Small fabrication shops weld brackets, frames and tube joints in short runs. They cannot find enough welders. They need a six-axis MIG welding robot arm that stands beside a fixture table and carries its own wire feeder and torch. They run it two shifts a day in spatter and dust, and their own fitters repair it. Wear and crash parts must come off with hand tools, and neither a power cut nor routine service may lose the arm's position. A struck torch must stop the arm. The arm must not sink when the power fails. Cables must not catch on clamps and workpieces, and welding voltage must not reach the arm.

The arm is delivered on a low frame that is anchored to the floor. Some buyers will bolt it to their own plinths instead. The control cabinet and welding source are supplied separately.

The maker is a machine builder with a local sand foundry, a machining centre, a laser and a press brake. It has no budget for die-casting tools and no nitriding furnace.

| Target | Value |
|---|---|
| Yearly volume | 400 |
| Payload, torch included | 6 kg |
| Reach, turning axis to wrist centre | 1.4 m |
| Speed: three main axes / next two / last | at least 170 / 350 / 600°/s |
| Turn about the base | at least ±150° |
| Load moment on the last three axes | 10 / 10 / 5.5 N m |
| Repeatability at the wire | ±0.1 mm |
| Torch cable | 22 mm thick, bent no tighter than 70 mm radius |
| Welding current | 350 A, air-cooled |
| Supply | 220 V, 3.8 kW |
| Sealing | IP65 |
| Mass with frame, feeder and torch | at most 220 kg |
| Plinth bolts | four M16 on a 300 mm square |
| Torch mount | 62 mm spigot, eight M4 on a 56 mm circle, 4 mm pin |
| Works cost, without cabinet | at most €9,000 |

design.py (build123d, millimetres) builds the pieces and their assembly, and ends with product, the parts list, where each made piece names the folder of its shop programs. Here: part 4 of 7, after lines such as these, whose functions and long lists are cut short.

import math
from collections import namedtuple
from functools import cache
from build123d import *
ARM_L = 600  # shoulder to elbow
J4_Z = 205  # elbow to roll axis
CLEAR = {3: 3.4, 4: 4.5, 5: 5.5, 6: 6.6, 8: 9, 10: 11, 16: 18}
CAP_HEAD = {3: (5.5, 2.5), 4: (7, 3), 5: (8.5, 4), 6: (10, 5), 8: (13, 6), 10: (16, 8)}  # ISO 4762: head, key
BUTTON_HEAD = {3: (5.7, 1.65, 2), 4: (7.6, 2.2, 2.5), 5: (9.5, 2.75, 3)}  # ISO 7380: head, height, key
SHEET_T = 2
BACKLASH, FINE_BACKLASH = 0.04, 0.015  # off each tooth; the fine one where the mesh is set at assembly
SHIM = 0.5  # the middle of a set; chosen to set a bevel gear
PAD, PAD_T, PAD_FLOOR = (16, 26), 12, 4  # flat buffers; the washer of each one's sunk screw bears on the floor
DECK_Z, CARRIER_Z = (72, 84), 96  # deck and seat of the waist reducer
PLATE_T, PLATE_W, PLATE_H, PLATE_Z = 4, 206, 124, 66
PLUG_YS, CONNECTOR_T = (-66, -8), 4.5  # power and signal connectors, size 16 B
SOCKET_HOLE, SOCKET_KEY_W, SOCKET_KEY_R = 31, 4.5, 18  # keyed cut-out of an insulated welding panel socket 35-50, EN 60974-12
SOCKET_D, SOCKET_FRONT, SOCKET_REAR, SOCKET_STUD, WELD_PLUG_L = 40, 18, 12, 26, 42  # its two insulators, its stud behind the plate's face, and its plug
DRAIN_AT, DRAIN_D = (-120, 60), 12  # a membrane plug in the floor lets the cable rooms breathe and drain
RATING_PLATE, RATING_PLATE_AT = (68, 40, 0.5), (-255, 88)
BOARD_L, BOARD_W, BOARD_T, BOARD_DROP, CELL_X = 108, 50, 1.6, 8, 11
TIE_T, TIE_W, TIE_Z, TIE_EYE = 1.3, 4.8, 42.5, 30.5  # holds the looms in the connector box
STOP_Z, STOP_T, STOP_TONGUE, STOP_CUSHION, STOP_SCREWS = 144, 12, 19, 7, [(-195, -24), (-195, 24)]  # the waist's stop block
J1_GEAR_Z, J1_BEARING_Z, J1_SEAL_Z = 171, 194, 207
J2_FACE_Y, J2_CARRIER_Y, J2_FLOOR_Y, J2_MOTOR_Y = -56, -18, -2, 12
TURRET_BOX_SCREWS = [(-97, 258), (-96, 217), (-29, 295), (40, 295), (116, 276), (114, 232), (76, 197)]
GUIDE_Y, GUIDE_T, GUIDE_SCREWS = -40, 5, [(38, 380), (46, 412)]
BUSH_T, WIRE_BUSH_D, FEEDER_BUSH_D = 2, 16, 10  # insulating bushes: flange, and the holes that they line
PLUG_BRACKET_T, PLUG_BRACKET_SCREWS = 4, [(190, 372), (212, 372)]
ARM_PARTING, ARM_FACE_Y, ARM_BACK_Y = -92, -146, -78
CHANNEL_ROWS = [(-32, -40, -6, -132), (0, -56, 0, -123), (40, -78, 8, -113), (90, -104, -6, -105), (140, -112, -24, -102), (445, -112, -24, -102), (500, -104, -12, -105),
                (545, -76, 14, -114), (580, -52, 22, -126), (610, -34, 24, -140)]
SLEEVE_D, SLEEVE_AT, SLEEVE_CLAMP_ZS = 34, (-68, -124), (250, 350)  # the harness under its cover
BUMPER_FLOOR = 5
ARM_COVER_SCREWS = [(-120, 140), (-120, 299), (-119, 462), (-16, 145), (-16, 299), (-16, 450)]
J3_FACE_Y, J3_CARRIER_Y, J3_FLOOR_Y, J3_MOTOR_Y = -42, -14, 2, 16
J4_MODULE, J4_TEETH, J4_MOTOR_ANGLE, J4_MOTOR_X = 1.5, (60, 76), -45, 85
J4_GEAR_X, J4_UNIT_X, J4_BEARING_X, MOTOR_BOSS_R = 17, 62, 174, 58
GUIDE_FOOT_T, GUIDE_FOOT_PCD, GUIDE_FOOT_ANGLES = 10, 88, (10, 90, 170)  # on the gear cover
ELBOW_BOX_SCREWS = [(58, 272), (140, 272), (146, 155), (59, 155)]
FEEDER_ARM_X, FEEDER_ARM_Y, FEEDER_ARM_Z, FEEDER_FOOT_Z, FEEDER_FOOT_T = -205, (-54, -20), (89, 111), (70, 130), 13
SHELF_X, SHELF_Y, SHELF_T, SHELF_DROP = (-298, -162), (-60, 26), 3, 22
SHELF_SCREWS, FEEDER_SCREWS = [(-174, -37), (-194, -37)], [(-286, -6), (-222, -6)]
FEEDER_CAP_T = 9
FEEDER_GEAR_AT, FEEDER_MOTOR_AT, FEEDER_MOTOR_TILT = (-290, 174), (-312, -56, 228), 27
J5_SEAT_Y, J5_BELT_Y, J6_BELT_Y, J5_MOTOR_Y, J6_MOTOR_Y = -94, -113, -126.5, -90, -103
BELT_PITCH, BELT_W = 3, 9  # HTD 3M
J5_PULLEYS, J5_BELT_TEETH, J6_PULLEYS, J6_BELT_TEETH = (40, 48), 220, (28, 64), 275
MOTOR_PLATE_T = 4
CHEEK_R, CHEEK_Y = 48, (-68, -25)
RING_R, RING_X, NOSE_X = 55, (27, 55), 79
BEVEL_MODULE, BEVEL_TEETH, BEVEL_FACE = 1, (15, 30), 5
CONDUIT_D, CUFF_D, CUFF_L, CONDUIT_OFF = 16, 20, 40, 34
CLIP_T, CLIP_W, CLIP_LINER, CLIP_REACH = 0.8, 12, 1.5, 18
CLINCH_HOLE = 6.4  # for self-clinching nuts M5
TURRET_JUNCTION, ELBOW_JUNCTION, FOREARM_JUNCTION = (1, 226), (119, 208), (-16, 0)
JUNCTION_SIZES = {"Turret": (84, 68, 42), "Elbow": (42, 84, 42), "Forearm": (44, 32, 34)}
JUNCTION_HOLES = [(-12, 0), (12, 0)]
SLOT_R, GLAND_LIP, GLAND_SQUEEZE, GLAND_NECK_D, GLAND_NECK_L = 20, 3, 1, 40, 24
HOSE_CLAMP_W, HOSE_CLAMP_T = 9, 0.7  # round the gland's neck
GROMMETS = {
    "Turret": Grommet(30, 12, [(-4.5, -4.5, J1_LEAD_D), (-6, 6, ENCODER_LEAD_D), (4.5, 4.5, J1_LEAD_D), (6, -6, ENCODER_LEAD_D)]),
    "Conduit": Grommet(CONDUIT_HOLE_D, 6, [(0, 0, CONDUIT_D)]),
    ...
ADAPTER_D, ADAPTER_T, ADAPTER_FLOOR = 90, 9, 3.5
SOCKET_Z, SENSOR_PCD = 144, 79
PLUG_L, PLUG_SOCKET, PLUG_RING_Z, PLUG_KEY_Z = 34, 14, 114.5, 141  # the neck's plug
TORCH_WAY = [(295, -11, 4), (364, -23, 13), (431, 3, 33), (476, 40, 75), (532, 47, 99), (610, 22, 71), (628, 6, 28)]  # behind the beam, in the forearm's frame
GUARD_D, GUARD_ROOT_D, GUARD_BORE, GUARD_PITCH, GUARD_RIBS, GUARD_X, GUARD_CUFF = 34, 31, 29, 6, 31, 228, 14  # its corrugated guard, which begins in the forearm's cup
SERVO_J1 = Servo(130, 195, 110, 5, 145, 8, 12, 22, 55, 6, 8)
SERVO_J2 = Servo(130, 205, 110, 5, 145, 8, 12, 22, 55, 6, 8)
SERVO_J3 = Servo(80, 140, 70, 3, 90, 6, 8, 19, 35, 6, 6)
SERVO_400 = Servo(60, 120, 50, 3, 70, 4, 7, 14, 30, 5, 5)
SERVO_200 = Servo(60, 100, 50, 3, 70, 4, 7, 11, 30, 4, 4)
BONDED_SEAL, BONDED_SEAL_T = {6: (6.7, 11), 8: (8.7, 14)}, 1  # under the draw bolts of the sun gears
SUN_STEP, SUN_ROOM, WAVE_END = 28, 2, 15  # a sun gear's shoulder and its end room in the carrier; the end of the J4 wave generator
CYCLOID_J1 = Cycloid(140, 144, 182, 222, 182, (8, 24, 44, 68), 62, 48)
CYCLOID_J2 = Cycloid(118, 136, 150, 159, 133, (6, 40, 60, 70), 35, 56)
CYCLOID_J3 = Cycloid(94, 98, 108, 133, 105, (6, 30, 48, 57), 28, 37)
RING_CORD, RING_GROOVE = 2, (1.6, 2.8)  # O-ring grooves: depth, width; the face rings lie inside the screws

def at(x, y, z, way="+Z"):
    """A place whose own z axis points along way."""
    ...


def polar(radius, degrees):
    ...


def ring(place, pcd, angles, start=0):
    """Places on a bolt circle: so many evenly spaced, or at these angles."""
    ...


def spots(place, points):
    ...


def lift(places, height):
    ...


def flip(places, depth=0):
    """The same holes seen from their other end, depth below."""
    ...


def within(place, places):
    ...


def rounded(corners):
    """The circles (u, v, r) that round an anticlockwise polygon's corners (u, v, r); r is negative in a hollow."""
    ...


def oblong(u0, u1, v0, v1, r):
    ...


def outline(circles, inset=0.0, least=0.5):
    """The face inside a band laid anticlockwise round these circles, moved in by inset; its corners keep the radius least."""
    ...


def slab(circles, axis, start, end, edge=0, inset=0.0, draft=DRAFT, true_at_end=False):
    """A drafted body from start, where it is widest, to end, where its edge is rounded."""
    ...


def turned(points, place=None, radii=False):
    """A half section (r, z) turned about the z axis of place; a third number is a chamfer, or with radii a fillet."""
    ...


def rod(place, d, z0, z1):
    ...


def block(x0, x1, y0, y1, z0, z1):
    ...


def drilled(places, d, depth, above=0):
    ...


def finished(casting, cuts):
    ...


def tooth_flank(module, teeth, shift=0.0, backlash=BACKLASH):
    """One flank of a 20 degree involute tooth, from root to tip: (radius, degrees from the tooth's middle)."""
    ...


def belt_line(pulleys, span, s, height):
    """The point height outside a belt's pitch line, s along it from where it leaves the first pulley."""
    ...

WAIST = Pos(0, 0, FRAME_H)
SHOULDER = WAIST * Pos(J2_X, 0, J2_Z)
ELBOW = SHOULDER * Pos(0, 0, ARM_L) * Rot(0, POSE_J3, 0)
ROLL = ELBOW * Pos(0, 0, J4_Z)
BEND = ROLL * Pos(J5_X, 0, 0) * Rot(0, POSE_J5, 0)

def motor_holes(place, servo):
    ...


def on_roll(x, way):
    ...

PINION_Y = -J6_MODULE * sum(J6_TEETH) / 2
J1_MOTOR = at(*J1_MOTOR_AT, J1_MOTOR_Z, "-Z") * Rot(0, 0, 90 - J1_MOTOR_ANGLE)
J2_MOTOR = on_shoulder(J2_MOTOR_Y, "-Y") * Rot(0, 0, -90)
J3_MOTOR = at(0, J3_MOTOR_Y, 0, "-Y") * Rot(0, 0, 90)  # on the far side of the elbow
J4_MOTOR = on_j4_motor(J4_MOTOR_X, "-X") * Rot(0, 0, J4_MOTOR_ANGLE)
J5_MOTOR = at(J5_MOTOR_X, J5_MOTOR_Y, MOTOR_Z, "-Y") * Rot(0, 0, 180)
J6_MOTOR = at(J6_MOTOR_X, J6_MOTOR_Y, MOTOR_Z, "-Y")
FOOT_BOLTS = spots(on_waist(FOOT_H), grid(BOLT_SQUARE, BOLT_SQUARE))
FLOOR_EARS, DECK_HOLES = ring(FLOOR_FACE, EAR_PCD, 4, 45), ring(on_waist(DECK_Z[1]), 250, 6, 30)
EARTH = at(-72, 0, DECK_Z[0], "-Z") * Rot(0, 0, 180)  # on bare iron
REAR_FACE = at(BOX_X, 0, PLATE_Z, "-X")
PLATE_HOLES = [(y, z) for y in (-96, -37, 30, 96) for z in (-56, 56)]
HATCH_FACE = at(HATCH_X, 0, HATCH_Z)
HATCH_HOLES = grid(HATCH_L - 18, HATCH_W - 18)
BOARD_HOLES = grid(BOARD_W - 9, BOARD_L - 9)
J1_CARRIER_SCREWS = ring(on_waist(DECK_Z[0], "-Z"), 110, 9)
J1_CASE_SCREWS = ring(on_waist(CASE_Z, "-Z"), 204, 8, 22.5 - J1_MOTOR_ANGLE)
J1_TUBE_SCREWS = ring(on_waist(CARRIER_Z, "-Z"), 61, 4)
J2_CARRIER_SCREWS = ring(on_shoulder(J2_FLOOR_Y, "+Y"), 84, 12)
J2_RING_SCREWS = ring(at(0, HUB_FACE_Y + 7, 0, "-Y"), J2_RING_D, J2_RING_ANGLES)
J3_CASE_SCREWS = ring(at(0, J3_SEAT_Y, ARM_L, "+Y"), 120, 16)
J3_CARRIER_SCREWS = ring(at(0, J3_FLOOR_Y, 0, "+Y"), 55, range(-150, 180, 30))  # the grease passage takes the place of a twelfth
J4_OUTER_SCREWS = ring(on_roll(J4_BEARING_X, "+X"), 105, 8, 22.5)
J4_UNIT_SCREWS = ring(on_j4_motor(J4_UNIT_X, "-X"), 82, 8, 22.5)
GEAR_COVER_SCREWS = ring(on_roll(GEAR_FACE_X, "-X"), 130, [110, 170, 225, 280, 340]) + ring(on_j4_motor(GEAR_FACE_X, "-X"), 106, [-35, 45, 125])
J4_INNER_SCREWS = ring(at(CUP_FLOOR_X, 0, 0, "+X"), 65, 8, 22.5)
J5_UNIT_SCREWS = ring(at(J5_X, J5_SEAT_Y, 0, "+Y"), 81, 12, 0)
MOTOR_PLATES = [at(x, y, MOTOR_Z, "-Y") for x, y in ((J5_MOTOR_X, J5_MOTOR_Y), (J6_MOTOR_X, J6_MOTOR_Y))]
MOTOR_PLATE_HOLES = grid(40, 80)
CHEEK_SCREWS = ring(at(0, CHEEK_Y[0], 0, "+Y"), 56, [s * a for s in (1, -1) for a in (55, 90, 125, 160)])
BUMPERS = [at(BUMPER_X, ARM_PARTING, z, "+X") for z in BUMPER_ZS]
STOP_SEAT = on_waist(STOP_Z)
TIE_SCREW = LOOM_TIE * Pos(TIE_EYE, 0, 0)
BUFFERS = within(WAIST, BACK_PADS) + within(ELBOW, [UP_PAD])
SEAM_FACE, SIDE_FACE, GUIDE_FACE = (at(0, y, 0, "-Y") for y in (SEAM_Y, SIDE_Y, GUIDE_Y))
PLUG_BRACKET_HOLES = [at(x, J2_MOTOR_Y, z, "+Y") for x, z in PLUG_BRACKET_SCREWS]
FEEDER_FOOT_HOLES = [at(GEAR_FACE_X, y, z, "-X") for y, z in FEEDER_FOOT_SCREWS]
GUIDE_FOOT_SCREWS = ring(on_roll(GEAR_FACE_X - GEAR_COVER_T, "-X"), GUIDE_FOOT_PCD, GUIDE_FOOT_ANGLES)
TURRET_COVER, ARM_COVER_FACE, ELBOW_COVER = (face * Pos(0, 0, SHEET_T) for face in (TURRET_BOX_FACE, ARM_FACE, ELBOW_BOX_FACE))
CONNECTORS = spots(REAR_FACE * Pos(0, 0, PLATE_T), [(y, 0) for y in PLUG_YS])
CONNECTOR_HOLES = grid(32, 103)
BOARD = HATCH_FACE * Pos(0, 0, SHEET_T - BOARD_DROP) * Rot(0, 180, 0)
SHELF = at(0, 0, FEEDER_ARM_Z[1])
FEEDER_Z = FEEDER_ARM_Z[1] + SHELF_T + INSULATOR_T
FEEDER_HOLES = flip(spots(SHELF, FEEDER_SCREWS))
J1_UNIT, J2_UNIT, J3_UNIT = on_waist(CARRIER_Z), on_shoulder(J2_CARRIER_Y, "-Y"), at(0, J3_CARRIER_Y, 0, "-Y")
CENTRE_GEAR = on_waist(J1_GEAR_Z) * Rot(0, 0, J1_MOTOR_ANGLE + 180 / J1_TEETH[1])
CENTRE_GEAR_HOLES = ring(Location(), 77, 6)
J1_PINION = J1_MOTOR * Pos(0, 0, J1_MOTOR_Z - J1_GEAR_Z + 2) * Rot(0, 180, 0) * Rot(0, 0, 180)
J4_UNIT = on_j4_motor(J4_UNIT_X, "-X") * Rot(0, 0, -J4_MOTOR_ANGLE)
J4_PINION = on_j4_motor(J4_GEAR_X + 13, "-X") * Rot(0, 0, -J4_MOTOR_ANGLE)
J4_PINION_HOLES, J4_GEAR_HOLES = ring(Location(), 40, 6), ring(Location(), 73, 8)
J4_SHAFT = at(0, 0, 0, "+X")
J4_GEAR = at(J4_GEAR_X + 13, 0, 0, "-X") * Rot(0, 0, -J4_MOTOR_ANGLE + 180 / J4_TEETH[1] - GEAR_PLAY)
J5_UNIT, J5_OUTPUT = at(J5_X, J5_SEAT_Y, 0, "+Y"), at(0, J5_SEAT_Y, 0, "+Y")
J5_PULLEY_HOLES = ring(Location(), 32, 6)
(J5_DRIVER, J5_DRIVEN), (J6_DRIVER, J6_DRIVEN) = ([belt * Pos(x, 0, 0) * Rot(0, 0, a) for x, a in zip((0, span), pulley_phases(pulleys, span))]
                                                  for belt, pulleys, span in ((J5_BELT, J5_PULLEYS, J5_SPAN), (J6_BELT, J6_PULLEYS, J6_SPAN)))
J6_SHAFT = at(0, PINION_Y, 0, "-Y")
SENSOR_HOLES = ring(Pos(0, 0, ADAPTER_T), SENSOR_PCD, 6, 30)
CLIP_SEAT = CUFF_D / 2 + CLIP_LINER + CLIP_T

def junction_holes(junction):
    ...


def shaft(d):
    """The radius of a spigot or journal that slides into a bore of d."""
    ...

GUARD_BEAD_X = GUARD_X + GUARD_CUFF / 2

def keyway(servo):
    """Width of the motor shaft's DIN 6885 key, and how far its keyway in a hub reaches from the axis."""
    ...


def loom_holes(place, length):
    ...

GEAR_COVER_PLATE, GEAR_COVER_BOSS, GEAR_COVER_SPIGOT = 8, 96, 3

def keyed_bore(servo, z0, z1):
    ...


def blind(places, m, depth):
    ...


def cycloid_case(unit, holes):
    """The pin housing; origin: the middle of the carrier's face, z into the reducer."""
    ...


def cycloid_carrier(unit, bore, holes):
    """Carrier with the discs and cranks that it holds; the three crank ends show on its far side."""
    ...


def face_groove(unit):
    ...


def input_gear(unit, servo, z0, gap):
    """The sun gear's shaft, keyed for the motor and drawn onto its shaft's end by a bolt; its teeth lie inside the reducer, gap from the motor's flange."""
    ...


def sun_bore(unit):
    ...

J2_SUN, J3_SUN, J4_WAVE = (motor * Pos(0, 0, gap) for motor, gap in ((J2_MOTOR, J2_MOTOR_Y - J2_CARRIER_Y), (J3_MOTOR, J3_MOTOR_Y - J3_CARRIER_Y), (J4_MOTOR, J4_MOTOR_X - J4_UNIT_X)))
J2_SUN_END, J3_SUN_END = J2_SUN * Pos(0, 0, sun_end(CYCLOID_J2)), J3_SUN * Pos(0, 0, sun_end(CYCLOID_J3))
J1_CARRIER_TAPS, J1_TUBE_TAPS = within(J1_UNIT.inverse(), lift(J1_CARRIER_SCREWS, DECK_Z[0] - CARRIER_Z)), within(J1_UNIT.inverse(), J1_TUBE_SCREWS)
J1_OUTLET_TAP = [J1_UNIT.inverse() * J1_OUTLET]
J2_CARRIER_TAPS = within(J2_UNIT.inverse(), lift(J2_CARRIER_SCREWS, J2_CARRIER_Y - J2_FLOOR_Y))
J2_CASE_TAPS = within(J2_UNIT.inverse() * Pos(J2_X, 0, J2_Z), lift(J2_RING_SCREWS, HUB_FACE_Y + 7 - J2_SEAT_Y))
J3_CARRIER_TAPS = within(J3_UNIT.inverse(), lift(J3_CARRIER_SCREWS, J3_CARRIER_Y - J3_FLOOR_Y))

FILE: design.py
J1_INPUT_TAPS = lift(CENTRE_GEAR_HOLES, J1_GEAR_Z - CARRIER_Z)


def make_j1_reducer_case():
    return cycloid_case(CYCLOID_J1, [rod(p, CLEAR[8], 0, 21) for p in within(J1_UNIT.inverse(), J1_CASE_SCREWS)])


def make_j1_reducer_carrier():
    return cycloid_carrier(CYCLOID_J1, [(31.05, 41.8), (24, 41.8), (24, 10), (22.5, 10), (22.5, 0, 0.5)], blind(J1_CARRIER_TAPS, 10, 20) + blind(J1_TUBE_TAPS, 4, 9)
                           + blind(J1_OUTLET_TAP, 10, 9) + blind(J1_OUTLET_TAP, 6, 70) + [face_groove(CYCLOID_J1)])


def make_j1_reducer_input():
    gear_z, bearing_z = J1_GEAR_Z - CARRIER_Z, J1_BEARING_Z - CARRIER_Z
    with BuildPart() as sleeve:
        add(turned([(24, 42), (31, 42), (31, gear_z - 6), (44, gear_z - 6), (44, gear_z), (shaft(64), gear_z), (shaft(64), bearing_z, 0.5), (30, bearing_z), (30, bearing_z + 10, 0.5), (24, bearing_z + 10)]))
        add(blind(J1_INPUT_TAPS, 5, 6), mode=Mode.SUBTRACT)
    return sleeve.part


def make_j2_reducer_case():
    """Closed at its far end, where it steadies the sun gear."""
    end = CYCLOID_J2.steps[3] - 1
    with BuildPart() as case:
        add(cycloid_case(CYCLOID_J2, blind(J2_CASE_TAPS, 6, 20)))
        add(turned([(0.3 * CYCLOID_J2.sleeve + 0.05, end - 4), (14, end - 4), (14, end - 0.5), (62, end - 0.5), (62, end + 1), (0.3 * CYCLOID_J2.sleeve + 0.05, end + 1)]))
        add(blind(ring(Pos(0, 0, end + 1), 76, 6, 30), 20, 2), mode=Mode.SUBTRACT)  # for the grease
    return case.part


def make_j2_reducer_carrier():
    return cycloid_carrier(CYCLOID_J2, sun_bore(CYCLOID_J2), blind(J2_CARRIER_TAPS, 8, 16) + [face_groove(CYCLOID_J2)])


def make_j2_reducer_input():
    return input_gear(CYCLOID_J2, SERVO_J2, -21, J2_MOTOR_Y - J2_CARRIER_Y)


def make_j3_reducer_case():
    holes = within((Pos(0, 0, ARM_L) * J3_UNIT).inverse(), J3_CASE_SCREWS)
    return cycloid_case(CYCLOID_J3, [rod(p, CLEAR[5], 0, 19) for p in holes] + [rod(p, 9.5, 13, 19) for p in holes])


def make_j3_reducer_carrier():
    return cycloid_carrier(CYCLOID_J3, sun_bore(CYCLOID_J3), blind(J3_CARRIER_TAPS, 8, 16) + [face_groove(CYCLOID_J3)])


def make_j3_reducer_input():
    return input_gear(CYCLOID_J3, SERVO_J3, -22, J3_MOTOR_Y - J3_CARRIER_Y)


J4_OUTPUT_TAPS = lift(J4_PINION_HOLES, J4_UNIT_X - J4_GEAR_X - 13)


def make_j4_reducer_housing():
    with BuildPart() as housing:
        add(turned([(12.05, -5.5), (shaft(70), -5.5, 0.5), (shaft(70), 0), (46.5, 0, 0.5), (46.5, 8, 0.5), (35, 8), (35, 30, 1), (28.05, 30), (28.05, 13.8), (12.05, 13.8)]))
        add([rod(p, CLEAR[4], 0, 8) for p in within(J4_UNIT.inverse(), J4_UNIT_SCREWS)], mode=Mode.SUBTRACT)
    return housing.part


def make_j4_reducer_output():
    with BuildPart() as output:
        add(turned([(0, 22), (12.1, 22), (12.1, 14), (28, 14), (28, 32, 0.5), (shaft(24), 32), (shaft(24), 38, 0.5), (0, 38)]))
        add(blind(J4_OUTPUT_TAPS, 5, 10), mode=Mode.SUBTRACT)
    return output.part


def make_j4_reducer_input():
    with BuildPart() as hub:
        add(turned([(CLEAR[5] / 2, -17), (12, -17, 0.5), (12, WAVE_END, 0.5), (CLEAR[5] / 2, WAVE_END)]))
        add(keyed_bore(SERVO_400, -17, SERVO_400.shaft_l - J4_MOTOR_X + J4_UNIT_X), mode=Mode.SUBTRACT)
    return hub.part


J5_OUTPUT_TAPS, J5_INPUT_TAPS = within(J5_OUTPUT.inverse(), CHEEK_SCREWS), lift(J5_PULLEY_HOLES, -6)


def make_j5_reducer_housing():
    holes = within(J5_UNIT.inverse(), J5_UNIT_SCREWS)
    with BuildPart() as housing:
        add(turned([(13.05, -8), (30, -8, 0.5), (30, 0), (shaft(90), 0, 0.5), (shaft(90), 24, 0.5), (33.05, 24), (33.05, 7.8), (13.05, 7.8)]))
        add([rod(p, CLEAR[3], 0, 24) for p in holes] + [rod(p, 6, 10, 24) for p in holes], mode=Mode.SUBTRACT)
    return housing.part


def make_j5_reducer_output():
    face = CHEEK_Y[0] - J5_SEAT_Y
    with BuildPart() as output:
        add(turned([(13.3, 8), (33, 8), (33, face, 0.5), (22, face, 0.5), (22, face - 3), (13.3, face - 3)]))
        add(blind(J5_OUTPUT_TAPS, 4, 11), mode=Mode.SUBTRACT)
    return output.part


def make_j5_reducer_input():
    """Hollow input shaft; origin: the middle of its pulley."""
    with BuildPart() as tube:
        add(turned([(10.5, -39), (13, -39), (13, -10.7), (20, -10.7), (20, -6), (shaft(24), -6), (shaft(24), -2, 0.3), (10.5, -2)]))
        add(blind(J5_INPUT_TAPS, 3, 4.7), mode=Mode.SUBTRACT)
    return tube.part


# ================================================================ bought: belts, pulleys and bevel gears
BELT_BACK, BELT_LAND, BELT_TOOTH = 0.8, 0.38, [(0.5, 1.1), (0.9, 0)]  # HTD 3M


def timing_belt(pulleys, teeth, span):
    r1, r2 = (n * BELT_PITCH / (2 * math.pi) + BELT_BACK for n in pulleys)
    tooth = [(-u, depth) for u, depth in BELT_TOOTH[::-1]] + BELT_TOOTH
    inside = Wire.make_polygon([belt_line(pulleys, span, (k + 0.5) * BELT_PITCH + u, -BELT_LAND - 0.02 - depth) for k in range(teeth) for u, depth in tooth])
    with BuildPart() as belt:
        extrude(Face(outline([(0, 0, r1), (span, 0, r2)]).outer_wire(), [inside]), BELT_W / 2, both=True)
    return belt.part


def pulley(teeth, hub_d=0, hub_l=0):
    """A flanged HTD 3M pulley about its middle, with a groove on x and its hub toward -z."""
    r = teeth * BELT_PITCH / (2 * math.pi) - BELT_LAND - 0.05
    groove = [(r, -1.05), (r - 1.3, -0.65), (r - 1.3, 0.65), (r, 1.05)]
    with BuildPart() as wheel:
        extrude(Face(Wire.make_polygon([polar(radius, 360 * k / teeth + math.degrees(u / r)) for k in range(teeth) for radius, u in groove])), 5, both=True)
        add([rod(Location(), 2 * r + 4, z, z + 1) for z in (-6, 5)])
        if hub_l:
            add(rod(Location(), hub_d, -6 - hub_l, -6))
    return wheel.part


MOTOR_PULLEY_HUB, MOTOR_PULLEY_SCREW = 26, at(13, 0, -11, "+X")
J6_PULLEY_SCREW = (ROLL * J6_DRIVEN).inverse() * BEND * J6_SHAFT * at(11.5, 0, PINION_Y - J6_BELT_Y, "+X")  # over the shaft's flat


def motor_pulley(teeth, servo):
    with BuildPart() as wheel:
        add(pulley(teeth, MOTOR_PULLEY_HUB, 10))
        add(keyed_bore(servo, -16, 6) + [rod(MOTOR_PULLEY_SCREW, 4, -8, 1)], mode=Mode.SUBTRACT)
    return wheel.part


def make_j5_pulley():
    with BuildPart() as wheel:
        add(pulley(J5_PULLEYS[1]))
        add([rod(Location(), 24, -6, 6)] + [rod(p, d, z, 6) for p in J5_PULLEY_HOLES for d, z in ((CLEAR[3], -6), (6, 1.5))], mode=Mode.SUBTRACT)
    return wheel.part


def make_j6_pulley():
    with BuildPart() as wheel:
        add(pulley(J6_PULLEYS[1]))
        add([rod(Location(), 8, -6, 6), rod(J6_PULLEY_SCREW, 4, -9, 22)], mode=Mode.SUBTRACT)
    return wheel.part


def bevel_gear(teeth, mate, bore, hub_d, hub_end, end, pin_z, pin_d, turn):
    """A straight bevel gear whose cone's apex is the origin; turn sets its teeth against its pin hole."""
    cone, reach = math.atan2(teeth, mate), BEVEL_MODULE * math.hypot(teeth, mate) / 2
    back, inner = BEVEL_MODULE * teeth / 2 / math.cos(cone), 1 - BEVEL_FACE / reach
    on_cone = lambda r: (r * math.cos(cone), reach / math.cos(cone) - r * math.sin(cone))
    flank = [(r, w / math.cos(cone)) for r, w in tooth_flank(BEVEL_MODULE, 2 * back / BEVEL_MODULE, backlash=FINE_BACKLASH)]
    flank = [(flank[0][0] - 0.3, flank[0][1]), *flank[1:]]
    tooth = [Vector(*polar(on_cone(r)[0], side * w), on_cone(r)[1]) for side, points in ((-1, flank), (1, flank[::-1])) for r, w in points]
    facing = Plane(Vector(on_cone(back)[0], 0, on_cone(back)[1]), z_dir=(math.sin(cone), 0, math.cos(cone)))
    tooth = [p * (facing.origin.dot(facing.z_dir) / p.dot(facing.z_dir)) for p in tooth]
    (r, z), (rb, zb) = on_cone(back - 1.25 * BEVEL_MODULE), on_cone(back - 2 * BEVEL_MODULE)
    with BuildPart() as wheel:
        add(turned([(bore / 2, z * inner), (r * inner, z * inner), (r, z), (max(rb, hub_d / 2 + 0.01), zb), (hub_d / 2, zb), (hub_d / 2, hub_end), (5.25, hub_end), (5.25, end), (bore / 2, end)]))
        one = Solid.make_loft([Wire.make_polygon([p * f for p in tooth]) for f in (inner + 0.01, 0.995)], ruled=True)
        add([one.rotate(Axis.Z, turn + 360 * k / teeth) for k in range(teeth)])
        add(rod(at(0, 0, pin_z, "+X"), pin_d, -hub_d, hub_d), mode=Mode.SUBTRACT)
    return wheel.part


def make_bevel_pinion():
    return bevel_gear(*BEVEL_TEETH, 6, 12, 24, PINION_Y + 72 - SHIM, 20.5, 2, 0)


def make_bevel_wheel():
    return bevel_gear(*BEVEL_TEETH[::-1], 8, 14, 19.5, 23, 15, 2.5, 180 / BEVEL_TEETH[1])


# ================================================================ bought: bearings, seals and fasteners
def tube(bore, d, length, edge=0.3):
    return turned([(bore / 2, 0, edge), (d / 2, 0, edge), (d / 2, length, edge), (bore / 2, length, edge)] if edge else [(bore / 2, 0), (d / 2, 0), (d / 2, length), (bore / 2, length)])


@cache
def inner_ring(bore, d, width):
    return tube(bore, bore + 0.33 * (d - bore), width)


@cache
def outer_ring(bore, d, width):
    """With the balls or rollers and the seals, which lie below its faces."""
    r, land = (bore + 0.33 * (d - bore)) / 2 + 0.03, (d - 0.3 * (d - bore)) / 2
    return turned([(r, 0.3), (land, 0.3), (land, 0), (d / 2, 0, 0.3), (d / 2, width, 0.3), (land, width), (land, width - 0.3), (r, width - 0.3)])


def roller_ring(bore, d, width, circle, roller, outer):
    """One ring of a crossed roller or thin section bearing; the row of rollers or balls is a ridge on the inner ring."""
    p, h, c, edge = circle / 2, 0.707 * roller, width / 2, 0.05 * width
    if outer:
        return turned([(p + 0.25, 0), (d / 2, 0, edge), (d / 2, width, edge), (p + 0.25, width), (p + 0.25, c + h), (p + 0.25 + h, c), (p + 0.25, c - h)])
    return turned([(bore / 2, 0, edge), (p - 0.25, 0), (p - 0.25, c - h), (p, c - h), (p + h, c), (p, c + h), (p - 0.25, c + h), (p - 0.25, width), (bore / 2, width, edge)])


J4_BEARING, J6_BEARING, THIN_RINGS = (55, 120, 15, 85, 6), (60, 90, 13, 74.2, 4.9), (60, 78, 10, 70.5, 3)  # bore, outside, width, roller circle, roller


def make_j4_bearing_outer():
    with BuildPart() as outer:
        add(roller_ring(*J4_BEARING, True))
        add([tube(J4_BEARING[3] - 0.44, J4_BEARING[3] + 1, 1.5, 0).moved(Pos(0, 0, z)) for z in (0.5, 13)])  # its seals
        add([rod(p, d, z, 15) for p in ring(Location(), 105, 8, 22.5) for d, z in ((CLEAR[5], 0), (9.5, 9.6))], mode=Mode.SUBTRACT)
    return outer.part


def make_j4_bearing_inner():
    with BuildPart() as inner:
        add(roller_ring(*J4_BEARING, False))
        add([rod(p, CLEAR[5], 0, 15) for p in ring(Location(), 65, 8, 22.5)], mode=Mode.SUBTRACT)
    return inner.part


@cache
def lip_seal(bore, d, width):
    r = bore / 2
    return turned([(r + 1, 0), (d / 2, 0, 0.4), (d / 2, width, 0.4), (d / 2 - 1.6, width), (d / 2 - 1.6, 1.6), (r + 2.4, 1.6), (r + 2.2, width - 1.5), (r - 0.2, width - 2.5)])


@cache
def o_ring(bore):
    return Solid.make_torus((bore + RING_CORD) / 2, RING_CORD / 2)


def hexagon(across_flats, z0, z1):
    return Solid.extrude(Face(Wire.make_polygon([(*polar(across_flats / math.sqrt(3), 60 * k), z0) for k in range(6)])), (0, 0, z1 - z0))


def socketed(section, key, z0, z1, radii=False):
    with BuildPart() as screw:
        add(turned(section, radii=radii))
        add(hexagon(key, z0, z1), mode=Mode.SUBTRACT)
    return screw.part


@cache
def screw(standard, m, length):
    """ISO 4762 cap screw, ISO 7380 button head, ISO 4026 set screw or ISO 4017 bolt."""
    shank = [(0, -length), (m / 2, -length, 0.1 * m), (m / 2, 0)]
    if standard == "ISO4762":
        return socketed([*shank, (CAP_HEAD[m][0] / 2, 0), (CAP_HEAD[m][0] / 2, m, 0.1 * m), (0, m)], CAP_HEAD[m][1], 0.45 * m, m)
    if standard == "ISO7380":
        d, high, key = BUTTON_HEAD[m]
        return socketed([*shank, (d / 2, 0), (d / 2, 0.2 * high), (0.4 * d, 0.7 * high), (0.24 * d + 0.2, high), (0, high)], key, 0.25 * high, high)
    if standard == "ISO4026":
        return socketed([*shank, (0, 0)], m / 2, -0.4 * length, 0)
    with BuildPart() as bolt:
        add([turned([*shank, (0, 0)]), hexagon(1.5 * m, 0, 0.625 * m)])
    return bolt.part


@cache
def nut(m, across_flats, high):
    with BuildPart() as body:
        add(hexagon(across_flats, 0, high))
        add(rod(Location(), m, 0, high), mode=Mode.SUBTRACT)
    return body.part


@cache
def clinch_nut():
    return turned([(2.5, -0.9), (CLINCH_HOLE / 2, -0.9), (CLINCH_HOLE / 2, 0), (4.35, 0), (4.35, 2), (2.5, 2)])


@cache
def pin(d, length):
    return turned([(0, 0), (d / 2, 0, 0.1 * d), (d / 2, length, 0.1 * d), (0, length)])


def spring_pin(d, length):
    """ISO 8752, as it sits in its hole."""
    with BuildPart() as rolled:
        add(turned([(0.3 * d, 0), (d / 2, 0, 0.1 * d), (d / 2, length, 0.1 * d), (0.3 * d, length)]))
        add(block(0, d, -0.06 * d, 0.06 * d, 0, length), mode=Mode.SUBTRACT)
    return rolled.part


def make_grease_plug():
    return socketed([(0, -8), (5, -8, 0.6), (5, 0), (7, 0), (7, 3, 0.6), (0, 3)], 5, -2, 3)


def make_port_plug():
    return socketed([(0, -8), (5, -8, 0.6), (5, 0), (0, 0)], 5, -4, 0)


def make_outlet_fitting():
    """Push-in fitting for an 8 mm tube; a key reaches a hexagon in its bore."""
    return socketed([(3, -8), (5, -8, 0.6), (5, 0), (7, 0), (7, 20, 1), (4, 20), (4, 4), (3, 4)], 6, -2, 4)


def shoulder_bush(bore, hole, flange, neck):
    """Origin: under its flange."""
    return turned([(bore / 2, -neck), (hole / 2 - 0.05, -neck, 0.3), (hole / 2 - 0.05, 0), (flange / 2, 0), (flange / 2, BUSH_T), (bore / 2, BUSH_T)])


def make_rating_plate():
    wide, high, thick = RATING_PLATE
    with BuildPart() as plate:
        with BuildSketch():
            RectangleRounded(wide, high, 2)
        extrude(amount=thick)
    return plate.part


def make_eye_bolt():
    with BuildPart() as eye:
        add(turned([(0, -17), (5, -17, 0.9), (5, 0), (12.5, 0), (12.5, 3.6), (12.25, 3.6), (2.8, 8), (0, 8)]))
        with Locations((0, 0, 22.5)):
            Torus(17.5, 5, rotation=(90, 0, 0))
    return eye.part


# ================================================================ bought: clips, connectors and couplings
def make_clip_band():
    """P-clip; origin: under the conduit's axis, on the face that it is screwed to."""
    with BuildPart() as band:
        with BuildSketch(Plane.XZ):
            with Locations((0, CLIP_SEAT)):
                Circle(CLIP_SEAT)
            Rectangle(CLIP_REACH + 6, 2 * CLIP_T, align=(Align.MIN, Align.MIN))
            with Locations((0, CLIP_SEAT)):
                Circle(CLIP_SEAT - CLIP_T, mode=Mode.SUBTRACT)
        extrude(amount=CLIP_W / 2, both=True)
        add(rod(Pos(CLIP_REACH, 0, 0), 5.3, 0, 3), mode=Mode.SUBTRACT)
    return band.part


def make_clip_cuff():
    """The rubber sleeve in a P-clip, along z."""
    r, grip, half = CUFF_D / 2, CUFF_D / 2 + CLIP_LINER, CLIP_W / 2 + 1
    return turned([(CONDUIT_D / 2, -CUFF_L / 2), (r, -CUFF_L / 2, 0.6), (r, -half), (grip, -half), (grip, half), (r, half), (r, CUFF_L / 2, 0.6), (CONDUIT_D / 2, CUFF_L / 2)])


def make_harness_clamp():
    """Stands on the floor of the arm's channel; the cover squeezes it onto the looms."""
    with BuildPart() as clamp:
        add(block(-24, 24, ARM_FACE_Y - 1.5 - SLEEVE_AT[1], CHANNEL_ROWS[4][3] - SLEEVE_AT[1], -10, 10))
        add(loom_holes(Location(), 20), mode=Mode.SUBTRACT)
    return clamp.part


def make_deck_plug():
    return turned([(0, -10), (3.4, -10, 0.5), (3.4, 0), (5.5, 0), (5.5, 2, 0.8), (0, 2)])


def make_earth_lug():
    with BuildPart() as lug:
        add([slab([(0, 0, 5), (9, 0, 2.5)], "Z", 0, 1, draft=0), rod(at(0, 0, 3.1, "+X"), 6, 8, 20)])
        add(rod(Location(), 5.3, 0, 1), mode=Mode.SUBTRACT)
    return lug.part


def make_loom_tie():
    """A cable tie with a screw eye, drawn closed."""
    with BuildPart() as tie:
        add(rod(Location(), 40 + 2 * TIE_T, 0, TIE_W))
        add([slab([(18, 0, 4.5), (TIE_EYE, 0, 4.5)], "Z", 0, TIE_T, draft=0), block(20, 25, -4, 4, 0, TIE_W + 1)])
        add([rod(Location(), 40, 0, TIE_W + 1), rod(Pos(TIE_EYE, 0, 0), CLEAR[4], 0, TIE_T)], mode=Mode.SUBTRACT)
    return tie.part


def grommet(name):
    """Pushed into its hole, 5% over size, as far as its rim; it is slit to each lead's hole."""
    hole, length, leads = GROMMETS[name]
    r = 1.05 * hole / 2
    with BuildPart() as plug:
        add(turned([(0, -length), (r, -length, 0.4), (r, 0), (r + 2, 0), (r + 2, 2, 0.8), (0, 2)]))
        add([rod(Pos(u, v), d, -length, 2) for u, v, d in leads], mode=Mode.SUBTRACT)
    return plug.part


def make_drain_plug():
    r = 1.05 * DRAIN_D / 2
    return turned([(r - 2, -5), (r, -5, 0.4), (r, 0), (r + 2, 0), (r + 2, 2, 0.8), (r - 2, 2), (r - 2, -1), (0, -1), (0, -2), (r - 2, -2)])


def make_hose_clamp():
    """Worm drive clamp, drawn tight; its screw lies along y."""
    r = GLAND_NECK_D / 2 - 0.5
    with BuildPart() as clamp:
        add(tube(2 * r, 2 * (r + HOSE_CLAMP_T), HOSE_CLAMP_W, 0))
        add([block(r, r + 9, -8, 8, 0, HOSE_CLAMP_W), hexagon(7, 8, 14).moved(at(r + 5, 0, HOSE_CLAMP_W / 2, "-Y"))])
    return clamp.part


@cache
def torch_way():
    """The line of the torch cable from the cuff of its guard to the wrist."""
    wrist = Plane(ROLL.inverse() * BEND * at(RING_X[0], 0, 0, "+X"))
    return Edge.make_spline([Vector(GUARD_X + GUARD_CUFF, 0, 0), *map(Vector, TORCH_WAY), wrist.origin], tangents=[Vector(1, 0, 0), wrist.z_dir])


def on_torch_way(share):
    return Plane(torch_way() @ share, x_dir=(torch_way() % share).cross(Vector(0, 0, -1)), z_dir=torch_way() % share)


def make_cable_guard():
    """Corrugated conduit, as it lies; its cuff snaps over the bead of the lead collar."""
    bore = GUARD_BORE / 2
    hoop = lambda rib, d: Wire.make_circle(d / 2, on_torch_way(rib * GUARD_PITCH / torch_way().length))
    hoops = [hoop(k + step, d) for k in range(GUARD_RIBS) for step, d in ((0, GUARD_ROOT_D), (0.25, GUARD_D), (0.75, GUARD_D))] + [hoop(GUARD_RIBS, GUARD_ROOT_D)]
    with BuildPart() as guard:
        add(Solid.make_loft(hoops, ruled=True))
        add(Solid.make_loft([hoop(k, GUARD_BORE) for k in range(GUARD_RIBS + 1)], ruled=True), mode=Mode.SUBTRACT)
        add(turned([(bore, GUARD_X, 0.4), (GUARD_D / 2 - 0.5, GUARD_X), (GUARD_D / 2 - 0.5, GUARD_X + GUARD_CUFF), (bore, GUARD_X + GUARD_CUFF), (bore, GUARD_BEAD_X + 3), (bore + 0.8, GUARD_BEAD_X + 2),
                    (bore + 0.8, GUARD_BEAD_X - 1.2), (bore, GUARD_BEAD_X - 1.7)], J4_SHAFT))
    return guard.part


def make_connector_base():
    """Bulkhead housing of size 16 B with its insert."""
    with BuildPart() as base:
        with BuildSketch():
            RectangleRounded(43, 113, 4)
            with Locations(*CONNECTOR_HOLES):
                Circle(CLEAR[4] / 2, mode=Mode.SUBTRACT)
        extrude(amount=CONNECTOR_T)
        add([slab(oblong(-21.5, 21.5, -46.7, 46.7, 5), "Z", CONNECTOR_T, 28, draft=0), block(-16, 16, -39, 39, -12, 0)])
        for x in (-23.5, 21.5):  # locking bows
            add(slab(rounded([(-48, 8, 3), (-32, 8, 3), (-24, 24, 4), (24, 24, 4), (32, 8, 3), (48, 8, 3), (42, 40, 8), (-42, 40, 8)]), "X", x, x + 2, draft=0))
    return base.part


def make_connector_hood():
    with BuildPart() as hood:
        add(slab(rounded([(-46.7, 28, 1), (46.7, 28, 1), (46.7, 66, 8), (30, 96, 6), (-40, 96, 6), (-46.7, 80, 8)]), "X", -21.5, 21.5, draft=0))
        fillet(hood.faces().filter_by(Axis.X).edges().filter_by(lambda e: e.center().Z > 29.5), 3)
        add([hexagon(30, 96, 102).moved(Pos(0, -6, 0)), turned([(0, 102), (13, 102), (13, 114, 4), (0, 114)], Pos(0, -6, 0), True)])
    return hood.part


def panel_fitting(m, thread_l, across_flats, body, bore=0):
    """A gland, socket or coupling that a nut holds in a panel; body: (r, z) above its hexagon."""
    with BuildPart() as fitting:
        add([turned([(0, -thread_l), (m / 2, -thread_l, 0.6), (m / 2, 0), (0, 0)]), hexagon(across_flats, 0, 6), turned([(0, 6), *body, (0, body[-1][1])])])
        if bore:
            add(rod(Location(), bore, -thread_l, body[-1][1]), mode=Mode.SUBTRACT)
    return fitting.part


def make_conduit_gland():
    return panel_fitting(25, 8, 30, [(12.5, 6), (12.5, 9), (14.5, 9, 1), (14.5, 26, 3), (10.5, 26)], CONDUIT_D)


def make_socket_front():
    """Insulator whose keyed neck lines the plate's hole; origin: the plate's face."""
    with BuildPart() as front:
        add(turned([(10, -9), (SOCKET_HOLE / 2 - 0.15, -9, 0.5), (SOCKET_HOLE / 2 - 0.15, 0), (SOCKET_D / 2, 0), (SOCKET_D / 2 - 1, SOCKET_FRONT, 1), (12.5, SOCKET_FRONT), (12.5, 4), (10, 4)]))
        add(block(12, SOCKET_KEY_R - 0.6, 0.2 - SOCKET_KEY_W / 2, SOCKET_KEY_W / 2 - 0.2, 0.3 - PLATE_T, 0))
    return front.part


def make_socket_rear():
    """Insulator that overlaps that neck, between the nut and the plate."""
    end = -PLATE_T - SOCKET_REAR
    return turned([(10, end), (SOCKET_D / 2, end, 1), (SOCKET_D / 2, -PLATE_T), (SOCKET_HOLE / 2, -PLATE_T), (SOCKET_HOLE / 2, -10), (10, -10)])


def make_weld_socket():
    """The live brass core, which touches only the two insulators and its nut; a keyway leads the plug's lug to its groove."""
    with BuildPart() as core:
        add(turned([(0, -SOCKET_STUD), (10, -SOCKET_STUD, 0.8), (10, 4), (12.5, 4), (12.5, SOCKET_FRONT - 2), (6.5, SOCKET_FRONT - 2), (6.5, 11), (9.2, 11), (9.2, 6), (6.5, 6), (6.5, -6), (0, -6)]))
        add(block(-9, 0, -2.2, 2.2, 8, SOCKET_FRONT), mode=Mode.SUBTRACT)
    return core.part


def make_weld_plug():
    """Turned half round, so that its lug locks it."""
    with BuildPart() as plug:
        add(turned([(0, -5), (6.5, -5, 1), (6.5, SOCKET_FRONT - 2), (12, SOCKET_FRONT - 2), (12, SOCKET_FRONT), (15, SOCKET_FRONT, 1), (15, SOCKET_FRONT + 20), (9, SOCKET_FRONT + WELD_PLUG_L),
                    (0, SOCKET_FRONT + WELD_PLUG_L)]))
        add(block(0, 8.8, -2, 2, 7, 11))
    return plug.part


def hose_coupling(thread_l):
    return panel_fitting(12, thread_l, 17, [(6, 6), (6, 10), (8, 10, 1), (8, 28, 1), (5.5, 28)], 4)


def capped_union():
    return panel_fitting(12, 12, 17, [(7, 6), (7, 11, 1)])


def junction_block(name):
    """Multi-pole connector block; origin: its foot, on the cover."""
    wide, long, high = JUNCTION_SIZES[name]
    with BuildPart() as junction:
        with BuildSketch():
            RectangleRounded(wide, long, 3)
        extrude(amount=-high)
        add(blind(spots(Location(), JUNCTION_HOLES), 4, 10), mode=Mode.SUBTRACT)
    return junction.part


# ================================================================ bought: wire feeder (origin as the elbow housing)
FEEDER_MOTOR = Pos(*FEEDER_MOTOR_AT) * Rot(0, FEEDER_MOTOR_TILT - 90, 0)
FEED_ROLLS = [(x, J4_Z + z) for x in (-274, -222) for z in (-16, 16)]
FEEDER_KNOBS = [Pos(x, 0, 264) for x in (-322, -176)]

FEEDER_MOTOR_HOLES, FEEDER_CAP_HOLES = ring(Location(), 54, [60, 240]), spots(at(FEEDER_GEAR_AT[0], -66, FEEDER_GEAR_AT[1], "-Y"), [(24, -8), (-14, -22), (8, 24)])
FEEDER_CAP = [(FEEDER_GEAR_AT[0] + u, FEEDER_GEAR_AT[1] + v, r) for u, v, r in ((-2, -2, 36), (32, -12, 9), (12, 34, 12))]
GUARD_HOLES = [at(x, 14, z, "+Y") for x, z in ((-318, 230), (-172, 222))]
FEEDER_INLET, FEEDER_SOCKET = on_roll(-330, "-X"), on_roll(-150, "+X")


def make_feeder_body():
    x, z = FEEDER_GEAR_AT
    feed_roll = [(0, 0), (15.8, 0, 0.5), (15.8, 7.3), (15.1, 8), (15.8, 8.7), (15.8, 16, 0.5), (6, 16), (6, 20, 1), (0, 20)]
    with BuildPart() as body:
        add(slab(rounded([(-330, FEEDER_Z + 4, 4), (-206, FEEDER_Z + 4, 4), (-150, 142, 10), (-150, 236, 8), (-200, 262, 10), (-330, 262, 8)]), "Y", -22, -8, draft=0))
        add(slab(rounded([(-238, 140, 6), (-186, 140, 6), (-164, 158, 6), (-164, 228, 6), (-204, 250, 6), (-238, 250, 6)]), "Y", -23, -17, draft=8), mode=Mode.SUBTRACT)
        add(block(-296, -206, -22, 16, FEEDER_Z, FEEDER_Z + 16))  # foot
        add([block(x0, x1, -12, 14, J4_Z - 20, top) for x0, x1, top in ((-330, -306, 250), (-190, -150, 232))] + [block(-306, -168, -8, 14, 240, 252)])  # wire guides, pressure arm
        add([turned(feed_roll, at(u, -8, v, "+Y")) for u, v in FEED_ROLLS])
        add(turned([(0, 22), (44, 22), (40, 66, 5), (0, 66)], at(x, 0, z, "-Y"), True))  # worm gear case
        add(turned([(0, -62), (20, -62, 6), (22, -8), (36, -8, 2), (36, 0), (0, 0)], FEEDER_MOTOR, True))
        add([turned([(0, 16), (10, 16), (9, 23), (5, 23), (5, 28, 1), (0, 28)], at(u, 0, v, "-Y")) for u, v in ((-222, 158), (-214, 238), (-250, 246), (-174, 220), (-176, 166))])
        add([rod(p, 8, -14, 10) for p in FEEDER_KNOBS])
        add(blind(flip(spots(at(0, 0, FEEDER_Z), FEEDER_SCREWS)), 6, 13) + blind([FEEDER_INLET], 12, 14) + blind([FEEDER_SOCKET], 16, 14), mode=Mode.SUBTRACT)
        add([rod(FEEDER_INLET, 3, -26, 0), rod(FEEDER_SOCKET, 3, -42, 0), slab(FEEDER_CAP, "Y", -66, -80, draft=0)], mode=Mode.SUBTRACT)
        add(blind(within(FEEDER_MOTOR, FEEDER_MOTOR_HOLES), CLEAR[4], 8) + blind(FEEDER_CAP_HOLES + GUARD_HOLES, 4, 10), mode=Mode.SUBTRACT)
    return body.part


def make_feeder_motor():
    with BuildPart() as can:
        add(turned([(0, 0), (31, 0), (31, 92), (35, 92, 2), (35, 104), (33.5, 104), (33.5, 132, 6), (0, 132)], radii=True))
        add([slab(oblong(30, 37.5, -5, 5, 2.5), "Z", 93, 127, edge=1, draft=0).rotate(Axis.Z, a) for a in (0, 90, 180, 270)])  # ribs of the brush cap
        add(blind(flip(FEEDER_MOTOR_HOLES), 4, 10), mode=Mode.SUBTRACT)
    return can.part


def make_feeder_cap():
    return finished(slab(FEEDER_CAP, "Y", -66, -66 - FEEDER_CAP_T, edge=2), [drilled(lift(FEEDER_CAP_HOLES, FEEDER_CAP_T), CLEAR[4], FEEDER_CAP_T + 1)])


def make_feeder_guard():
    # over the feed rolls
    with BuildPart() as guard:
        add([slab(oblong(-328, -162, 166, 250, 4), "Y", 14, 17, draft=0), block(-310, -186, -7.5, 14, 167, J4_Z - 20.5)])
        add([block(-307, -189, -8, 14, 170, J4_Z)] + [rod(p, CLEAR[4], 0, 3) for p in GUARD_HOLES], mode=Mode.SUBTRACT)
    return guard.part


def make_feeder_knob():
    return turned([(0, 12), (4, 12), (4, 0), (8, 0), (11, 8, 2), (11, 30, 4), (0, 30)], radii=True)


def make_feeder_inlet():
    return turned([(1.5, -12), (6, -12), (6, 0), (9, 0), (9, 50, 1), (6, 50), (6, 78), (1.5, 78)])


def make_feeder_socket():
    """Euro torch socket; the welding cable ends on its collar."""
    return turned([(1.5, -12), (8, -12), (8, 0), (14, 0), (14, 4), (21, 4, 1), (21, 32, 1), (16.5, 32), (16.5, 44, 1), (1.5, 44)])


def make_torch_plug():
    return turned([(16.5, 32), (23, 32, 2), (23, 54, 1), (21, 54), (20, 102), (18, 112), (1.5, 112), (1.5, 45), (16.5, 45)])


# ================================================================ bought: collision sensor (origin: tool flange) and contact tip
SOCKET_SCREW = at(0, 17, SOCKET_Z - 19, "+Y")


def make_sensor_housing():
    with BuildPart() as housing:
        add(turned([(24, ADAPTER_T), (44.5, ADAPTER_T), (44.5, ADAPTER_T + 4), (43.5, ADAPTER_T + 4), (43.5, 30), (24, 30)]))
        for p in SENSOR_HOLES:
            add([rod(p, CLEAR[4], 0, 5), rod(p, 9, 4, 22), block(0, 8, -4.5, 4.5, 4, 22).moved(p * Rot(0, 0, math.degrees(math.atan2(p.position.Y, p.position.X))))], mode=Mode.SUBTRACT)
    return housing.part


def make_sensor_band():
    return finished(turned([(24, 30), (45.5, 30, 0.5), (45.5, 35, 0.5), (24, 35)]), [drilled(lift(SENSOR_HOLES, 35 - ADAPTER_T), 8, 6)])


def make_sensor_boot():
    """Its neck is stretched over the socket."""
    return turned([(42, 35), (46, 35, 1), (46, 44, 1), (44, 45.5), (47, 48, 2), (46, 57, 6), (34, 69), (32, 72), (35, 74, 1), (34, 88, 2), (26.5, 104), (22.2, 104), (22.2, 98), (30, 86), (30, 67), (42, 55)], radii=True)


def make_sensor_socket():
    """The sprung seat with the keyed socket of the neck; a relief lets the neck's O-ring pass the set screw's hole."""
    with BuildPart() as socket:
        add(turned([(24, 35), (35, 35), (35, 48), (23.5, 62), (23.5, 130), (22.5, 131), (23.5, 132), (23.5, 138), (13, SOCKET_Z), (8, SOCKET_Z), (8, 131.5), (8.7, 129.5), (8.7, 120.5), (8, 118.5),
                    (8, SOCKET_Z - PLUG_L - 0.5), (3, SOCKET_Z - PLUG_L - 0.5), (3, 70), (18, 70), (18, 48), (24, 42)]))
        add([rod(SOCKET_SCREW, 8, -10.5, 9), block(-1.55, 1.55, 0, 11.5, PLUG_KEY_Z - 2, SOCKET_Z)], mode=Mode.SUBTRACT)
        add([block(21, 25, -3, 3, 133, SOCKET_Z).rotate(Axis.Z, a) for a in range(0, 360, 60)], mode=Mode.SUBTRACT)  # notches for a hook spanner
    return socket.part


def make_contact_tip():
    return turned([(0.7, 37), (3, 37, 0.5), (3, 45), (4, 45), (4, 59), (2.5, 65), (0.7, 65)])


# ================================================================ screws: standard, thread, length, the link's place and where each head bears
CAP, BUTTON, SET, HEX = "ISO4762", "ISO7380", "ISO4026", "ISO4017"
Screws = namedtuple("Screws", "standard m length places")


def screws(standard, m, length, link, places, grip=0):
    return Screws(standard, m, length, within(link, lift(places, grip)))


def motor_screws(length, link, motor, servo):
    return screws(CAP, servo.screw, length, link, flip(motor_holes(motor, servo), servo.flange_t))


def key_screw(m, length, link, hub, z, servo):
    """A set screw that bears on a motor shaft's key."""
    return screws(SET, m, length, link * hub, [at(keyway(servo)[1] - 0.3, 0, z, "+X")], length)


WORLD = Location()
SCREWS = {
    "Foot bolt": screws(HEX, 16, 60, WAIST, FOOT_BOLTS, 3),
    "Base floor screw": screws(BUTTON, 4, 10, WAIST, FLOOR_EARS, SHEET_T),
    "Earth screw": screws(CAP, 5, 10, WAIST, [EARTH], 1.6),
    "Connector plate screw": screws(BUTTON, 5, 10, WAIST, spots(REAR_FACE, PLATE_HOLES), PLATE_T),
    "Connector screw": screws(BUTTON, 4, 8, WAIST, [p for c in CONNECTORS for p in spots(c, CONNECTOR_HOLES)], CONNECTOR_T),
    "Battery lid screw": screws(BUTTON, 4, 10, WAIST, spots(HATCH_FACE, HATCH_HOLES), SHEET_T),
    "Board screw": screws(BUTTON, 3, 8, WAIST, spots(BOARD, BOARD_HOLES), BOARD_T),
    "J1 carrier screw": screws(CAP, 10, 40, WAIST, J1_CARRIER_SCREWS),
    "Cable tube screw": screws(CAP, 4, 12, WAIST, J1_TUBE_SCREWS, 6),
    "Tie screw": screws(BUTTON, 4, 10, WAIST, [TIE_SCREW], TIE_T),
    "Stop screw": screws(CAP, 8, 25, WAIST, spots(STOP_SEAT, STOP_SCREWS), STOP_T),
    "J1 case screw": screws(CAP, 8, 35, WAIST, J1_CASE_SCREWS, 20),
    "Centre gear screw, thread lock": screws(BUTTON, 5, 14, WAIST * CENTRE_GEAR, CENTRE_GEAR_HOLES, 8),
    "J1 motor screw": motor_screws(25, WAIST, J1_MOTOR, SERVO_J1),
    "J1 pinion screw, thread lock": key_screw(6, 6, WAIST, J1_PINION, 28, SERVO_J1),
    "J2 carrier screw": screws(CAP, 8, 30, WAIST, J2_CARRIER_SCREWS),
    "J2 motor screw": motor_screws(25, WAIST, J2_MOTOR, SERVO_J2),
    "J2 draw bolt, thread lock": screws(CAP, SERVO_J2.centre, 55, WAIST, [J2_SUN_END], BONDED_SEAL_T),
    "Turret cover screw": screws(BUTTON, 5, 10, WAIST, spots(TURRET_COVER, TURRET_BOX_SCREWS)),
    "Turret junction screw": screws(BUTTON, 4, 10, WAIST, spots(TURRET_COVER, junction_holes(TURRET_JUNCTION))),
    "Wire guide screw, thread lock": screws(CAP, 6, 12, WAIST, spots(GUIDE_FACE, GUIDE_SCREWS), GUIDE_T),
    "Plug bracket screw": screws(CAP, 5, 12, WAIST, PLUG_BRACKET_HOLES, PLUG_BRACKET_T),
    "J2 case screw": screws(CAP, 6, 25, SHOULDER, J2_RING_SCREWS),
    "J3 case screw": screws(CAP, 5, 25, SHOULDER, J3_CASE_SCREWS, 13),
    "Harness cover screw": screws(BUTTON, 5, 10, SHOULDER, spots(ARM_COVER_FACE, ARM_COVER_SCREWS)),
    "Bumper screw, thread lock": screws(CAP, 6, 16, SHOULDER, BUMPERS, BUMPER_FLOOR + 1.6),
    "Pad screw, thread lock": screws(BUTTON, 4, 12, WORLD, BUFFERS, PAD_FLOOR + 0.8),
    "J3 carrier screw": screws(CAP, 8, 30, ELBOW, J3_CARRIER_SCREWS, SHEET_T),
    "J3 motor screw": motor_screws(20, ELBOW, J3_MOTOR, SERVO_J3),
    "J3 draw bolt, thread lock": screws(CAP, SERVO_J3.centre, 60, ELBOW, [J3_SUN_END], BONDED_SEAL_T),
    "J4 draw bolt, thread lock": screws(CAP, SERVO_400.centre, 16, ELBOW, [J4_WAVE], WAVE_END),
    "J4 motor screw": motor_screws(16, ELBOW, J4_MOTOR, SERVO_400),
    "J4 reducer screw": screws(CAP, 4, 16, ELBOW, J4_UNIT_SCREWS, 8),
    "J4 pinion screw, thread lock": screws(CAP, 5, 20, ELBOW * J4_PINION, J4_PINION_HOLES, 13),
    "J4 bearing screw": screws(CAP, 5, 20, ELBOW, J4_OUTER_SCREWS, 9.6),
    "Gear cover screw": screws(CAP, 4, 16, ELBOW, GEAR_COVER_SCREWS, GEAR_COVER_PLATE),
    "Guide foot screw, thread lock": screws(CAP, 3, 16, ELBOW, GUIDE_FOOT_SCREWS, GUIDE_FOOT_T),
    "Elbow cover screw": screws(BUTTON, 5, 10, ELBOW, spots(ELBOW_COVER, ELBOW_BOX_SCREWS)),
    "Elbow junction screw": screws(BUTTON, 4, 10, ELBOW, spots(ELBOW_COVER, junction_holes(ELBOW_JUNCTION))),
    "Feeder arm screw": screws(CAP, 6, 25, ELBOW, FEEDER_FOOT_HOLES, FEEDER_FOOT_T),
    "Shelf screw, thread lock": screws(CAP, 6, 12, ELBOW, spots(SHELF, SHELF_SCREWS), SHELF_T),
    "Feeder screw, thread lock": screws(CAP, 6, 20, ELBOW, FEEDER_HOLES, BUSH_T + 1.6),
    "Feeder motor screw": screws(CAP, 4, 16, ELBOW * FEEDER_MOTOR, flip(FEEDER_MOTOR_HOLES), 8),
    "Feeder cap screw": screws(BUTTON, 4, 16, ELBOW, FEEDER_CAP_HOLES, FEEDER_CAP_T),
    "Guard screw": screws(BUTTON, 4, 10, ELBOW, GUARD_HOLES, 3),
    "J4 gear screw, thread lock": screws(BUTTON, 4, 20, ROLL * J4_GEAR, J4_GEAR_HOLES, 13),
    "Forearm screw": screws(CAP, 5, 45, ROLL, J4_INNER_SCREWS),
    "J5 reducer screw": screws(CAP, 3, 16, ROLL, J5_UNIT_SCREWS, 10),
    "J5 pulley screw, thread lock": screws(CAP, 3, 12, ROLL * J5_DRIVEN, J5_PULLEY_HOLES, 1.5),
    "J5 motor screw": motor_screws(12, ROLL, J5_MOTOR, SERVO_400),
    "J6 motor screw": motor_screws(12, ROLL, J6_MOTOR, SERVO_200),
    "Motor plate screw": screws(CAP, 4, 12, ROLL, [p for plate in MOTOR_PLATES for p in spots(plate, MOTOR_PLATE_HOLES)], MOTOR_PLATE_T),
    "J5 key screw, thread lock": key_screw(4, 4, ROLL, J5_DRIVER, MOTOR_PULLEY_SCREW.position.Z, SERVO_400),
    "J6 key screw, thread lock": key_screw(4, 4, ROLL, J6_DRIVER, MOTOR_PULLEY_SCREW.position.Z, SERVO_200),
    "J6 pulley screw, thread lock": screws(SET, 4, 8, ROLL * J6_DRIVEN, [J6_PULLEY_SCREW]),
